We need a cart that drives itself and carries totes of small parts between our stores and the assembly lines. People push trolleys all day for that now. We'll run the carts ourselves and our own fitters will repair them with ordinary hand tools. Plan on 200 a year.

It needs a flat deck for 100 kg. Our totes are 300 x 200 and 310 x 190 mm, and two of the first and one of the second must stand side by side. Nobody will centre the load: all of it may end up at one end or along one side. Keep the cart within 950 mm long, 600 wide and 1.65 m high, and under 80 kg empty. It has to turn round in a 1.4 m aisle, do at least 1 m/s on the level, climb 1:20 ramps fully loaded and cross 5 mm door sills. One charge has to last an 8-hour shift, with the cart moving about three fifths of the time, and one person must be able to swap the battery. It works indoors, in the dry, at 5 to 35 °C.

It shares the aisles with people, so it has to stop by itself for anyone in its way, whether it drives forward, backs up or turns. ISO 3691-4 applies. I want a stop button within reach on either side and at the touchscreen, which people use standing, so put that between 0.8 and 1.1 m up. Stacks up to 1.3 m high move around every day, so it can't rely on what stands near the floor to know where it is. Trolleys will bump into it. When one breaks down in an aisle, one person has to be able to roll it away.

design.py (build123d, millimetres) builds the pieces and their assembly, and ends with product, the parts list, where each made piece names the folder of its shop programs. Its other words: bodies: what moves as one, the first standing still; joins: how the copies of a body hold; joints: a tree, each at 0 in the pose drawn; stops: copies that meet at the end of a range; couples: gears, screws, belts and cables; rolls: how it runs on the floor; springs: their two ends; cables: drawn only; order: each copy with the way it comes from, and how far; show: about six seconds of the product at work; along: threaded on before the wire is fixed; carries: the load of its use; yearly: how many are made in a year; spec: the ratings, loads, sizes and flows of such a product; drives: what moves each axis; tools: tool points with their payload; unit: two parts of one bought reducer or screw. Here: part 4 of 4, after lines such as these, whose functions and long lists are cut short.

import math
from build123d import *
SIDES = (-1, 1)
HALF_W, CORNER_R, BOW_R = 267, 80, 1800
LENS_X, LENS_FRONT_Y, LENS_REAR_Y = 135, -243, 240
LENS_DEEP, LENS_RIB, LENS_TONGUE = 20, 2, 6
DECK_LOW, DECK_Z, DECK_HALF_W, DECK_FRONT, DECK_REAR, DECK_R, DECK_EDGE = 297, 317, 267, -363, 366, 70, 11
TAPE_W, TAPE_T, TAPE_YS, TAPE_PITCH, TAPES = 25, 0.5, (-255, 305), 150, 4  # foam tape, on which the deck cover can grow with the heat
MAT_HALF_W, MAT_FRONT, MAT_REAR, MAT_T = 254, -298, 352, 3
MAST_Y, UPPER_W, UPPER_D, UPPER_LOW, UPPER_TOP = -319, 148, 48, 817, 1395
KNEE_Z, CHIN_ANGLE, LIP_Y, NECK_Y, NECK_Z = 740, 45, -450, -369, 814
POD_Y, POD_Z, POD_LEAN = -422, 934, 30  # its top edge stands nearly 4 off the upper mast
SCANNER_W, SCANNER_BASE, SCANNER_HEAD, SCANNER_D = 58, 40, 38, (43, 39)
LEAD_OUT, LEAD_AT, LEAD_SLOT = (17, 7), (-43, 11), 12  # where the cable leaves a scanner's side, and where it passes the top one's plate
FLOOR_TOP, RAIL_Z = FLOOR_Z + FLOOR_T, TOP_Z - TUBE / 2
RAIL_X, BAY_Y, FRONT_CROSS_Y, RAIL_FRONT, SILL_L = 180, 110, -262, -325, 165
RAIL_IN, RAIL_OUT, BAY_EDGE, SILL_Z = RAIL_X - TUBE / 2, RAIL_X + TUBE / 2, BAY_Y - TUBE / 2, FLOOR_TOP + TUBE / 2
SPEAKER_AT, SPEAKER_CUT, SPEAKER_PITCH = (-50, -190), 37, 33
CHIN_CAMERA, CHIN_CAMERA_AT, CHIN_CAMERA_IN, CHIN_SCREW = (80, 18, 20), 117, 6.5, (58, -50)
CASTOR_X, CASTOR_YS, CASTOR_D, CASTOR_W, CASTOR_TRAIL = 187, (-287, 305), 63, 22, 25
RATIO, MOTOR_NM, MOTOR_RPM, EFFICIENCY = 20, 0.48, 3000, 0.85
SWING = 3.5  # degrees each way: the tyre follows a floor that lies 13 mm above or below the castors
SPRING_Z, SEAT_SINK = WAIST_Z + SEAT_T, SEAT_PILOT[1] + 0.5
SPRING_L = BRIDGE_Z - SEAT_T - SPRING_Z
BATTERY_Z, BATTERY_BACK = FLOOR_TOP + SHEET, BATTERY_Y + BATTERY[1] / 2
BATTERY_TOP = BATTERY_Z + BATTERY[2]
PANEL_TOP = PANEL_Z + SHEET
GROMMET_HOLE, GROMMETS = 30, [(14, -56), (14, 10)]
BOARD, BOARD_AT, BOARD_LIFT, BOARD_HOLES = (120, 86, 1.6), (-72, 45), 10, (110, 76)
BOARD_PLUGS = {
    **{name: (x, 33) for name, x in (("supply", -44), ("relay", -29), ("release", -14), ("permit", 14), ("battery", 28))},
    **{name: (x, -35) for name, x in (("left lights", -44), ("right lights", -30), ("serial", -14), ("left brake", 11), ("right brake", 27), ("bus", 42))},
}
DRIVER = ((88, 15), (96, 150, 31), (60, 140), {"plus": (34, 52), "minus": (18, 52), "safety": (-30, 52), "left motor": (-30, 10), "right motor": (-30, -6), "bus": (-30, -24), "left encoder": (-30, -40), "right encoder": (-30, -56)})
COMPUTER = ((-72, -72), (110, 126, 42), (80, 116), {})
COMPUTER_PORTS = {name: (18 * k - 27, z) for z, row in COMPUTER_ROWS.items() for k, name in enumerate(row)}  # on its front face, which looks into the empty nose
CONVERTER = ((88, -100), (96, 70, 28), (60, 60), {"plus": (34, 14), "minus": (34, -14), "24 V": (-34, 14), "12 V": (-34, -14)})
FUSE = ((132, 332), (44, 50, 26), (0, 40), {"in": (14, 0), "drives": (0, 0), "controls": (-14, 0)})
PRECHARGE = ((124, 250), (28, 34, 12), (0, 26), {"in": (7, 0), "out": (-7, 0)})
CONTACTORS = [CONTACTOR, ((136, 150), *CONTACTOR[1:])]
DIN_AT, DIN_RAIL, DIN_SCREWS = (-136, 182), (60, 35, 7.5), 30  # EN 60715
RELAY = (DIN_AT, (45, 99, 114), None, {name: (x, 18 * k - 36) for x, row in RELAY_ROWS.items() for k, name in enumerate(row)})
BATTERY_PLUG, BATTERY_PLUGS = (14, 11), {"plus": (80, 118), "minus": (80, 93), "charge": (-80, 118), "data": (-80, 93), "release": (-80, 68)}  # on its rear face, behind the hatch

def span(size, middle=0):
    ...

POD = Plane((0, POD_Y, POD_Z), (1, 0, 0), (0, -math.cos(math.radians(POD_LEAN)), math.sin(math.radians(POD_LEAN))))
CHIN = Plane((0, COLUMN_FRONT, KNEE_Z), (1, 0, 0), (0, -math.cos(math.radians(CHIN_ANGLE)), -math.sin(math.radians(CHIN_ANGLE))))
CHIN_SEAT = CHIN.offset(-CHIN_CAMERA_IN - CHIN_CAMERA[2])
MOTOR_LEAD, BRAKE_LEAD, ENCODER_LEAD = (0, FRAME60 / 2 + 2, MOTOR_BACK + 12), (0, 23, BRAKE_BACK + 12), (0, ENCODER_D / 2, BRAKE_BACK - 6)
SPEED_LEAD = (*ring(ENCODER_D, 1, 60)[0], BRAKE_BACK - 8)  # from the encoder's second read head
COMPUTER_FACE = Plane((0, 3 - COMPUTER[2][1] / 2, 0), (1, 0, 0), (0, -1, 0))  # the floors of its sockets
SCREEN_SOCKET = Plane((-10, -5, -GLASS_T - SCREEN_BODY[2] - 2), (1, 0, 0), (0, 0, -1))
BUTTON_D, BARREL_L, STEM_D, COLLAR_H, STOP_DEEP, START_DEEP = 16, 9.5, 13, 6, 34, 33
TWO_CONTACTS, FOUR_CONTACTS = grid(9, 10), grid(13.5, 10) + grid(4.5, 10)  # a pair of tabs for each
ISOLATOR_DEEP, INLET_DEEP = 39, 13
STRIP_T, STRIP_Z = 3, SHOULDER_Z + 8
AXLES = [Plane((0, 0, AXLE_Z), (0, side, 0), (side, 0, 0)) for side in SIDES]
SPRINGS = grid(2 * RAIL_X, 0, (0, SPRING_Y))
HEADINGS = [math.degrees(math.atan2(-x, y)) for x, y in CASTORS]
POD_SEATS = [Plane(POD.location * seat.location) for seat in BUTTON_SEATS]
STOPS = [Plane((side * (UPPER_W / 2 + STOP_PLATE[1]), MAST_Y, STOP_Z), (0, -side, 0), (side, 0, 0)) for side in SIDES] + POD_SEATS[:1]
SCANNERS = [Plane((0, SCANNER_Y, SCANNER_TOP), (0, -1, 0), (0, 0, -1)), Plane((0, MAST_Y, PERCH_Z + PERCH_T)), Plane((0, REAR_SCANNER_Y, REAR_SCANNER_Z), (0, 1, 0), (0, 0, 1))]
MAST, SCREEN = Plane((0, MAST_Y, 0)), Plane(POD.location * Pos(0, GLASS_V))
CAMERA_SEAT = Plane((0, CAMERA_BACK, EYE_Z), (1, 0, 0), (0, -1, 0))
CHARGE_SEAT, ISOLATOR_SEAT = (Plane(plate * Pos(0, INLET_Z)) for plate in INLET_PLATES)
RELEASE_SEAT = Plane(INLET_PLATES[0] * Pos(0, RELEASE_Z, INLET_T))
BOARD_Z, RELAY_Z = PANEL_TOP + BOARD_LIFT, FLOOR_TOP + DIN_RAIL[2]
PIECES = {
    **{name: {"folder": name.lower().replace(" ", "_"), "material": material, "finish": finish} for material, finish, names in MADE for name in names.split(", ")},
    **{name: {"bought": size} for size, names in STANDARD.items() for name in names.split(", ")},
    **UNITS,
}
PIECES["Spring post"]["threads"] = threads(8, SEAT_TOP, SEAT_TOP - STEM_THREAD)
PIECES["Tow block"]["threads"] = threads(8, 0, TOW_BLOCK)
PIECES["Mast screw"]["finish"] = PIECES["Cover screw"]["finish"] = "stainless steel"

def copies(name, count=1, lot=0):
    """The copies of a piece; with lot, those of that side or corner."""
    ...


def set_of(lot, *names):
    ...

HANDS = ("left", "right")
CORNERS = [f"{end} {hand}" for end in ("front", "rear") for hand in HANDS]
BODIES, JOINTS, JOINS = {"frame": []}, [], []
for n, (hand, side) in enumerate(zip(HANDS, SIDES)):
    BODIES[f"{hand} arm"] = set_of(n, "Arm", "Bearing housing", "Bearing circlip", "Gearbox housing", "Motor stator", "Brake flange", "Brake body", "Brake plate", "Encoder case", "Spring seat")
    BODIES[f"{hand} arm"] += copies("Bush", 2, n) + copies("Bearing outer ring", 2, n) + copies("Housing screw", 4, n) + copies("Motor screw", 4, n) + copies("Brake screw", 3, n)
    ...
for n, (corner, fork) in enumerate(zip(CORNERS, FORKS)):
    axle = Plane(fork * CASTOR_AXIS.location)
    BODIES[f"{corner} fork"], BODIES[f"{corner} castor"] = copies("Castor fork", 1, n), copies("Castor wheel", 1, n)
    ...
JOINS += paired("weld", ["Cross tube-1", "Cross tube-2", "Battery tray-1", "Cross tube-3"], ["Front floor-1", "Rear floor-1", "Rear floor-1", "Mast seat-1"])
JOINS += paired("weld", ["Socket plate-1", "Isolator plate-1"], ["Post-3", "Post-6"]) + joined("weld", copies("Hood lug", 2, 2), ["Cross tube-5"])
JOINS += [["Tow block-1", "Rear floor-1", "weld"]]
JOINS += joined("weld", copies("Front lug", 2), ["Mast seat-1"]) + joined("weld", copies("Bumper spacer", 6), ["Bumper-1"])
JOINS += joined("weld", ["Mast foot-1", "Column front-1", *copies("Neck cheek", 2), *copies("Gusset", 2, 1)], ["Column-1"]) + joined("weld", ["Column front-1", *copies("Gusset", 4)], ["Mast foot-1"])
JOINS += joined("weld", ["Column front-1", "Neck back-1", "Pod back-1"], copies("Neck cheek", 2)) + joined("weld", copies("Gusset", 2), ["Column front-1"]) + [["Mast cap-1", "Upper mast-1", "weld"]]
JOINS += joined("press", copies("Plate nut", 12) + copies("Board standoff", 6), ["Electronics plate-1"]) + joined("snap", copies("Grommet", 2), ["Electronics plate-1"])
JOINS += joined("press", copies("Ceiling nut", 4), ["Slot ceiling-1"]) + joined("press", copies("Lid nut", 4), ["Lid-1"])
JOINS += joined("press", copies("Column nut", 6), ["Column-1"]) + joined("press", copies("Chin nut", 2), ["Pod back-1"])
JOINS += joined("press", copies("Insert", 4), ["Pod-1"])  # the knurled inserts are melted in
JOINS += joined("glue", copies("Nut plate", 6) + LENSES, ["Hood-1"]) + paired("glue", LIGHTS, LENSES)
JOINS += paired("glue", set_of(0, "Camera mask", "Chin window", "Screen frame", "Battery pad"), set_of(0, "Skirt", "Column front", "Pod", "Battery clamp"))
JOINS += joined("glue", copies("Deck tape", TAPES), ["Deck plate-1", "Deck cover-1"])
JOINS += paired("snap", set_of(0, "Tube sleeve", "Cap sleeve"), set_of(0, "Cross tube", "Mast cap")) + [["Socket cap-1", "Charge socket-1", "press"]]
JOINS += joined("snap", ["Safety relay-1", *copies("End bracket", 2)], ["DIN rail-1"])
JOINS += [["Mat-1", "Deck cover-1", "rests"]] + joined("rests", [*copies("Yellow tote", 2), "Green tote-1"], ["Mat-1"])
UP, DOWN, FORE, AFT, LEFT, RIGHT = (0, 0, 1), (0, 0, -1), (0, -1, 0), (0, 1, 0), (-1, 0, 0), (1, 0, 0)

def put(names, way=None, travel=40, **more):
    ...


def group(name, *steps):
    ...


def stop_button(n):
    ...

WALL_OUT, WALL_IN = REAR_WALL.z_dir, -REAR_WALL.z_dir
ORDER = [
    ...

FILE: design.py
    group(
        "pod", put("Pod-1"), put(copies("Insert", 4), -POD.z_dir, 10), *stop_button(2), put(set_of(0, "Start body", "Start head"), POD.y_dir), put("Button nut-4", -POD.y_dir, 35),
        put(set_of(0, "Screen frame", "Screen panel"), POD.z_dir),
    ),
    group("top scanner", put("Scanner plate-1"), put(set_of(1, "Scanner", "Scanner display"), UP), put(copies("Top scanner screw", 4), DOWN, 12)),
    group("upper mast", put("Upper mast-1"), put("Mast cap-1", UP, 10), put(copies("Scanner standoff", 4), UP, 10), put("@top scanner", UP), put(copies("Standoff screw", 4), UP, 12), put("Cap sleeve-1", UP, 20)),
    group("pod back", put("Pod back-1"), put(copies("Chin nut", 2), -POD.z_dir, 10)),
    *[group(f"{hand} stop", put(f"Stop plate-{n + 1}"), *stop_button(n)) for n, hand in enumerate(HANDS)],
    group(
        "column", put("Column-1"), put(copies("Neck cheek", 2), FORE), put("Neck back-1", UP, 130), put("Column front-1", FORE, 130),
        put("@pod back", POD.z_dir), put("Mast foot-1", DOWN), put(copies("Gusset", 2), FORE), put(copies("Gusset", 2, 1), AFT),
        put(copies("Column nut", 3), RIGHT, 10), put(copies("Column nut", 3, 1), LEFT, 10),
    ),
    group(
        "mast", put("@column"), put("Chin window-1", path=[list(CHIN.z_dir * -11), list(CHIN.y_dir * 80)]), put("@chin camera", POD.y_dir * 0.5 + POD.z_dir * 0.866, 80), put(copies("Chin screw", 2), POD.z_dir, 10),
        put("@pod", POD.z_dir, 60), put(copies("Pod screw", 4), -POD.z_dir, 12), put("@upper mast", UP, 200), put(copies("Mast shim", 2), DOWN, 120),
        put("@left stop", LEFT, 60), put("@right stop", RIGHT, 60), put(copies("Mast screw", 3), LEFT, 15), put(copies("Mast screw", 3, 1), RIGHT, 15),
    ),
    put("@mast", UP), put(copies("Mast bolt", 4)[::2], path=[[0, 0, 20], [0, -150, 0]]), put(copies("Mast bolt", 4)[1::2], path=[[0, 0, 20], [0, 80, 0]]),
    group("rear scanner", put("Rear scanner bracket-1"), put(set_of(2, "Scanner", "Scanner display"), UP, 50), put(copies("Rear scanner screw", 4), DOWN, 10)),
    group("lid", put("Lid-1"), put(copies("Lid nut", 4), UP, 10), put("@rear scanner", DOWN, 50), put(copies("Rear bracket screw", 4), DOWN, 12)),
    # The leads of the mast and the rear scanner are plugged in and the robot is tested; only then is the body closed
    put("@lid", path=[[0, 0, 55], [0, 150, 0]]), put(copies("Lid screw", 10), UP, 15), put("Hatch-1", WALL_OUT), put(copies("Hatch screw", 4), WALL_OUT, 15),
    put("Foot cover-1", FORE, 60), put("Foot cover-2", path=[[0, 0, 5], [0, 80, 0]]), put(copies("Cover screw", 4), UP, 45),
    group("deck", put("Deck plate-1"), put(copies("Deck tape", TAPES), UP, 10), put("Deck cover-1", UP)), put("@deck", path=[[0, 0, 25], [0, 150, 0]]), put(copies("Deck screw", 6), UP, 25), put("Mat-1", path=[[0, 0, 5], [0, 60, 0]]),
    put([*copies("Yellow tote", 2), "Green tote-1"], UP),
]


# Cables


def route(d, finish, *corners, start="frame"):
    """A cable along straight runs, with a bend of over three diameters at each corner."""
    corners = [Vector(corner) for corner in corners]
    ways = [(b - a).normalized() for a, b in zip(corners, corners[1:])]
    points = [(corners[0], ways[0])]
    for corner, before, after in zip(corners[1:], ways, ways[1:]):
        reach = max(d, 3.2 * d * math.tan(math.radians(before.get_angle(after)) / 2))
        points += [(corner - before * reach, before), (corner + after * reach, after)]
    points.append((corners[-1], ways[-1]))
    return {"d": d, "finish": finish, "through": [["frame" if k else start, [round(v, 1) for v in point], [round(v, 3) for v in way]] for k, (point, way) in enumerate(points)]}


def port(box, name, dy=0):
    (x, y), size, _, sockets = box
    base = PANEL_TOP if box in (DRIVER, CONVERTER) else RELAY_Z if box is RELAY else FLOOR_TOP
    return x + sockets[name][0], y + sockets[name][1] + dy, base + size[2] + 2


def to_computer(name, straight=60):
    """The level run into one of its sockets, which leaves room for the plug."""
    (x, y), (across, z) = COMPUTER[0], COMPUTER_PORTS[name]
    return [(x + across, y + COMPUTER_FACE.origin.Y - reach, PANEL_TOP + z) for reach in (straight, 0)]


def plug(name):
    return BOARD_AT[0] + BOARD_PLUGS[name][0], BOARD_AT[1] + BOARD_PLUGS[name][1], BOARD_Z + BOARD[2]


def from_battery(name, to_x, to_y, dz=0):
    """Sideways out of one of the battery's plugs, and forward along its side."""
    (x, z), y = BATTERY_PLUGS[name], BATTERY_BACK + BATTERY_PLUG[1] / 2
    return [(math.copysign(reach, x), along, BATTERY_Z + z + dz) for reach, along in ((abs(x) + BATTERY_PLUG[0] / 2, y), (to_x, y), (to_x, to_y))]


def down_to(end, z, *via):
    """A level run at a height, through the places via, and the drop to an upright socket."""
    return [(x, y, z) for x, y in (*via, end[:2])] + [end]


def up_from(start, z):
    return [tuple(start), (*tuple(start)[:2], z)]


def arch(start, end, z, *via):
    return [*up_from(start, z), *down_to(tuple(end), z, *via)]


def over_to(run, end, z, *via):
    """Along a run, up from its end, and over to an upright socket."""
    return [*run[:-1], *arch(run[-1], end, z, *via)]


def lead(plane, x, y, z, length):
    """A terminal that lies under a plane, and the straight run behind it."""
    return [plane.from_local_coords((x, y, z - reach)) for reach in (0, length)]


def down_the_mast(x, z):
    return [(x, NECK_Y - 13, NECK_Z - 6), (x, MAST_Y - 3, KNEE_Z + 8), (x, MAST_Y - 3, z), (x, FRONT_CROSS_Y, z)]


def from_pod_top(terminal, x, z):
    return [*terminal, (x, NECK_Y - 13, POD_Z - 35), *down_the_mast(x, z)]


def from_arm(n, outlet, low, through, high, end, *via):
    """From a drive module with slack for its swing, up through a grommet or behind the electronics plate, and down to a socket."""
    start = tuple(AXLES[n].from_local_coords(outlet))
    return [start, (*start[:2], low), (*through, low), (*through, high), *down_to(end, high, *via)]


def beside_grommet(k, dx, dy):
    return GROMMETS[k][0] + dx, GROMMETS[k][1] + dy


RED, SHEATH, SAFETY, DATA = "red rubber", "black rubber", "yellow rubber", "grey rubber"
ISOLATOR_STUDS = [lead(ISOLATOR_SEAT, 0, v, -ISOLATOR_DEEP, 20) for v in span(16)]
CHARGE_LEAD, PILOT_LEAD = (lead(CHARGE_SEAT, x, 0, -INLET_DEEP, 30) for x in (0, 6))
STOP_TABS = [[lead(plane, x, y, -STOP_DEEP, reach - y / 2) for x, y in TWO_CONTACTS] for plane, reach in zip(STOPS, (21, 21, 15))]
RELEASE_TABS = [lead(RELEASE_SEAT, x, y, -STOP_DEEP, reach) for (x, y), reach in zip(FOUR_CONTACTS, (50, 22, 0, 62))]
STRIP_X, TOP_LEAD = HALF_W - LENS_DEEP + LENS_RIB + STRIP_T / 2, (LEAD_AT[0], MAST_Y + LEAD_AT[1])
SCANNER_LEADS = [plane.from_local_coords((-SCANNER_W / 2, *LEAD_OUT)) for plane in SCANNERS]
FIELD_LEAD, OVER_BATTERY, LEFT_LANE = SCANNER_LEADS[0] - Vector(0, 0, 10), BATTERY_TOP + 6, [(-160, -150), (-160, 100)]

# Supply: battery 25.6 V, 40 Ah, 1024 Wh; isolator; fuse block. The robot takes 70 W standing and 62 W more while it drives loaded,
#   so 8 hours, three fifths of them driving, take 84% of the charge.
#   The battery reports its charge and temperature to the control board on CAN.
# Charging, 10 A: the socket's contacts are sunk and capped, and the battery's diode keeps them dead. The plug bridges the socket's
#   two pilot contacts, and the safety relay then keeps the drives off.
# Drive rail, 25.6 V, 40 A fuse, 6 mm2: two contactors in series, then the driver, which gives each motor 8 A, 16 A at its peak.
#   The second contactor closes first and the resistor across the first charges the driver with 1.2 A; the first closes 0.5 s later.
#   Each coil's cable brings its mirror contact back to the relay, which won't reset if one has welded.
#   Each motor's cable holds its phases and Hall sensors. Each encoder has one read head for the driver and one for the safety relay,
#   which compares its own count with the driver's on CAN.
# Control rail, 25.6 V, 10 A fuse, 1.5 mm2: the converter, which gives
#   12 V, 5 A to the computer, which feeds and reads the screen, the top scanner, both cameras and the speaker, and reads the slot scanner;
#   24 V, 2 A, regulated, 1.6 A of it used, to the control board, which feeds the safety relay and the driver's logic, and switches both
#   brakes (0.3 A each) and the left and right lights (0.2 A each). It talks CAN to driver and relay, and RS-232 to the computer.
#   The relay's cable to the slot scanner and to the rear one holds 24 V, the two field outputs and the lines that choose the field.
# Fields: the relay chooses them from the wheels' speed and direction, and watches the speed that each allows.
#   Forward, the slot scanner's reaches 1 m past the pod at 1.2 m/s, 0.45 at 0.7, 0.2 at 0.3 and 0.1 at a creep of 0.1 m/s.
#   In reverse, at 0.3 m/s at most, the rear scanner's covers the whole tail to 0.2 m, and the front one is off: the robot can back away.
#   In a turn on the spot, with the corners at 0.3 m/s at most, both scanners together watch a circle of 0.6 m radius.
# Protective stop, when a field is entered: the relay gives the driver its quick stop, the motors brake at 1 m/s2 (0.88 m from full speed,
#   with 0.13 s to answer), and torque goes off and the brakes close at standstill. The contactors stay in, and the robot goes on by itself
#   2 s after the field is clear. From standstill the relay takes the field for the way and speed that the control board asks for,
#   and holds the wheels to them, so the robot may creep nearer, turn or back away.
# Emergency stop, latched: two channels run from the relay through the left, right and pod buttons and back, and two more through the
#   dry contacts of the control board's watchdog; each carries the relay's 24 V test pulses. When one opens, or a speed or the quick stop's
#   ramp is exceeded, the relay drops both contactors and the brakes' supply. The green button resets it, whoever stands in a field.
#   The computer stays on.
# Brake release: the selector beside the hatch feeds both brakes from the battery's 2 A outlet, ahead of the isolator and through
#   diodes alone, and holds the safety relay off; the robot can then be pushed. Its two NO contacts switch the outlet's plus and minus,
#   between two-core cables from the battery and to the board; its two NC contacts take the four cores of the relay's cable.
# Each cable ends in a plug or lug, and is tied at the slots in the electronics plate and the pod's back; plugs and ties are left out
CABLES = [
    route(5, RED, *from_battery("plus", 107, ISOLATOR_STUDS[1][1].Y), *ISOLATOR_STUDS[1][::-1]),
    route(5, RED, *ISOLATOR_STUDS[0], *down_to(port(FUSE, "in"), 134, (146, ISOLATOR_STUDS[0][1].Y))),
    route(5, RED, *up_from(port(FUSE, "drives"), 134), (132, 285, 134), *down_to(port(CONTACTORS[0], "in", -1.5), 168, (148, 245))),
    route(5, RED, *arch(port(CONTACTORS[0], "out", -1.5), port(CONTACTORS[1], "in"), 165)),
    route(5, RED, *arch(port(CONTACTORS[1], "out"), port(DRIVER, "plus"), 241)),
    *[route(2, RED, *arch(port(PRECHARGE, end), port(CONTACTORS[0], end, 2.5), 152)) for end in ("in", "out")],
    route(5, SHEATH, *over_to(from_battery("minus", 109, 108, 2), port(DRIVER, "minus"), 241)),
    route(5, SHEATH, *from_battery("charge", 107, CHARGE_LEAD[1].Y), *CHARGE_LEAD[::-1]),
    route(3, SAFETY, *PILOT_LEAD, *down_to(port(RELAY, "charger"), 226, (-146, 260))),
    route(3, RED, *up_from(port(FUSE, "controls"), 130), (118, 272, 130), (118, 272, 200), (156, 235, 200), *down_to(port(CONVERTER, "plus"), 230, (156, 120), (156, -60))),
    route(3, SHEATH, *from_battery("minus", 104, 128, -4), (150, 110, 177), *down_to(port(CONVERTER, "minus"), 236, (150, 110), (150, -80))),
    route(4, SHEATH, *arch(port(CONVERTER, "24 V"), plug("supply"), 252)),
    route(4, SHEATH, *up_from(port(CONVERTER, "12 V"), 232), (40, -160, 232), (30, -205, 203), *to_computer("power", 78)),
    route(3, DATA, *up_from(plug("serial"), 222), (-142, -20, 222), (-142, -180, 222), *to_computer("serial", 53)),
    route(4, DATA, *arch(plug("bus"), port(DRIVER, "bus"), 234, (10, -9))),
    route(4, SHEATH, *arch(plug("relay"), port(RELAY, "board"), 226)),
    route(3, SAFETY, *arch(plug("permit"), port(RELAY, "permit"), 243)),
    route(4, SAFETY, *arch(port(DRIVER, "safety"), port(RELAY, "driver"), 238, (58, 112))),
    route(3, DATA, *over_to(from_battery("data", 104, 280), plug("battery"), OVER_BATTERY, (-44, 200))),
    route(3, SHEATH, *from_battery("release", 104, 318), (-110, RELEASE_TABS[1][1].Y, RELEASE_TABS[1][1].Z), *RELEASE_TABS[1][::-1]),
    route(3, SHEATH, *over_to(RELEASE_TABS[0], plug("release"), OVER_BATTERY, (-86, 200))),
    route(3, SAFETY, *over_to(RELEASE_TABS[3], port(RELAY, "release"), 224)),
    *[route(4, SHEATH, *arch(port(RELAY, f"coil {k + 1}"), port(CONTACTORS[k], "coil"), 238)) for k in range(2)],
    route(3, DATA, *from_pod_top(lead(POD_SEATS[1], 2, 0, -START_DEEP, 12), 42, 241), *down_to(port(RELAY, "reset"), 241, *LEFT_LANE)),
    route(4, SAFETY, FIELD_LEAD, FIELD_LEAD + Vector(0, 25, 0), (-150, -215, FIELD_LEAD.Z), *down_to(port(RELAY, "slot scanner"), 226, *LEFT_LANE)),
    route(4, SAFETY, SCANNER_LEADS[2], SCANNER_LEADS[2] - Vector(0, 15, 0), *down_to(port(RELAY, "rear scanner"), 238, (-70, 18), (-70, 125))),
    route(6, SHEATH, *lead(SCREEN, *SCREEN_SOCKET.origin, 34.5), *down_the_mast(-10, 225), *to_computer("screen", 70)),
    route(4, SHEATH, *lead(CHIN_SEAT, 35, CHIN_CAMERA_AT, 0, 32), *down_the_mast(35, 224), *to_computer("chin camera")),
    route(4, SHEATH, SCANNER_LEADS[1], (*TOP_LEAD, SCANNER_LEADS[1].Z), (*TOP_LEAD, 224), (TOP_LEAD[0], FRONT_CROSS_Y, 224), *to_computer("top scanner", 80)),
    route(4, SHEATH, SCANNER_LEADS[0], SCANNER_LEADS[0] + Vector(0, 40, 0), *to_computer("slot scanner", 90)),
    route(4, SHEATH, *lead(CAMERA_SEAT, 36, 0, 0, 45), (3, -170, SILL_Z), (3, -88, SILL_Z), *up_from((*beside_grommet(0, 3, -7), SILL_Z), 203), (10, -182, 203), *to_computer("skirt camera", 55)),
    route(3, DATA, (SPEAKER_AT[0] + 15, SPEAKER_AT[1], 93), (-3, SPEAKER_AT[1], 93), (-3, -150, SILL_Z), (-3, -88, SILL_Z), *up_from((*beside_grommet(0, -5, -5), SILL_Z), 219), (0, -172, 219), *to_computer("speaker", 45)),
]
for k, apart in enumerate(span(3)):  # the stop loop's two channels, each over its own pair of tabs on every button
    (left_out, left_in), (right_in, right_out), (pod_out, pod_in) = (tabs[k::2] for tabs in STOP_TABS)
    x = apart - 27  # from the pod down into the column, and up to the right button
    CABLES += [
        route(2, SAFETY, *arch(port(RELAY, "loop out", apart), left_in[1], 229.5 + apart, (-165, 185), (-165, -150)), left_in[0]),
        route(2, SAFETY, *over_to(left_out, right_out[1], 960 - 2 * apart), right_out[0]),
        route(2, SAFETY, *pod_in, (x, NECK_Y - 13, POD_Z - 35), (x, NECK_Y - 13, NECK_Z - 6), (x, MAST_Y - 18, KNEE_Z + 23), *arch((x, MAST_Y - 3, KNEE_Z + 23), right_in[1], 944 - 2 * apart), right_in[0]),
        route(2, SAFETY, *from_pod_top(pod_out, apart - 35, 235 - apart), *down_to(port(RELAY, "loop in", -apart), 235 - apart, *LEFT_LANE)),
    ]
for n, (hand, side) in enumerate(zip(HANDS, SIDES)):
    x, body, high = side * STRIP_X, f"{hand} arm", (216, 243)[n]
    CABLES += [
        route(6, SHEATH, *from_arm(n, MOTOR_LEAD, (138, 150)[n], beside_grommet(1, 3, -5 * side), 246, port(DRIVER, f"{hand} motor")), start=body),
        route(4, DATA, *from_arm(n, ENCODER_LEAD, 130, beside_grommet(0, 4 * side, 5 - 2 * side), 236, port(DRIVER, f"{hand} encoder")), start=body),
        route(3, SAFETY, *from_arm(n, SPEED_LEAD, 122, (DIN_AT[0] - 3 + 3 * side, BAY_Y), 232, port(RELAY, f"{hand} encoder")), start=body),
        route(3, SHEATH, *from_arm(n, BRAKE_LEAD, (160, 140)[n], beside_grommet(1, -6, -4 * side), 222, plug(f"{hand} brake"), (-30, 10 - 10 * side)), start=body),
        route(3, SHEATH, (x, LENS_FRONT_Y - 1, STRIP_Z - 3), (x, -234, STRIP_Z - 3), (side * 232, -200, 243), *down_to(plug(f"{hand} lights"), high, (side * 232, -40))),
        route(3, SHEATH, (x, LENS_FRONT_Y - 1, STRIP_Z + 1), (x, -232, STRIP_Z + 1), (x, -216, STRIP_Z - 7), (x, 200, STRIP_Z - 7), (x, 230, STRIP_Z - 3), (x, LENS_REAR_Y + 1, STRIP_Z - 3)),
    ]



WHEEL_NM = MOTOR_NM * RATIO * EFFICIENCY


def drive_to(place, heading, run):
    """The castors head the way that the robot goes, and have run so far."""
    swivels = {f"{corner} swivel": round((heading - drawn + 180) % 360 - 180) for corner, drawn in zip(CORNERS, HEADINGS)}
    return {"roll": place, **swivels, **{f"{corner} castor": round(math.degrees(2 * run / CASTOR_D)) for corner in CORNERS}}


product = {
    "name": "Tote-carrying mobile robot",
    "yearly": 200,
    "pieces": PIECES,
    "bodies": BODIES,
    "joins": JOINS,
    "joints": JOINTS,
    "stops": [{"joint": f"{hand} suspension", "at": at, "between": [f"Arm-{n + 1}", stop]} for n, hand in enumerate(HANDS) for at, stop in zip((SWING, -SWING), set_of(n, "Bump stop", "Droop bolt"))],
    "springs": [{"copy": f"Spring-{n + 1}", "from": [f"{hand} arm", [*at, SPRING_Z]], "to": ["frame", [*at, SPRING_Z + SPRING_L]]} for n, (hand, at) in enumerate(zip(HANDS, SPRINGS))],
    "couples": [{"follows": f"{hand} rotor", "drive": f"{hand} wheel", "ratio": RATIO, "between": set_of(n, "Gearbox input", "Gearbox output"), "unit": True} for n, hand in enumerate(HANDS)],
    "drives": [{"joint": f"{hand} wheel", "by": set_of(n, "Motor stator", "Motor rotor"), "rated": round(WHEEL_NM), "peak": round(2 * WHEEL_NM), "speed": MOTOR_RPM * 6 / RATIO, "brake": True} for n, hand in enumerate(HANDS)],
    "rolls": {"along": FORE, "wheels": [[f"{hand} wheel", f"Tread-{n + 1}"] for n, hand in enumerate(HANDS)]},
    # The load reaches the deck plate through the mat and the deck cover
    "tools": [{"on": "Deck plate-1", "at": [0, 30, DECK_Z + MAT_T], "payload_kg": 100}],
    "carries": [{"on": ["Deck plate-1"], "newtons": 1000}],
    "cables": CABLES,
    "order": ORDER,
    "show": [
        {"light": True, "seconds": 0.4},
        {"move": drive_to(80, -90, 80), "seconds": 1},
        {"move": drive_to(600, -90, 600), "seconds": 1.4},
        {"move": drive_to(520, 90, 680), "seconds": 1},
        {"move": drive_to(0, 90, 1200), "seconds": 2.8},
    ],
    "spec": {"size": [841, 542, 1485], "grams": 70000, "volts": 25.6, "run_hours": 8},
}
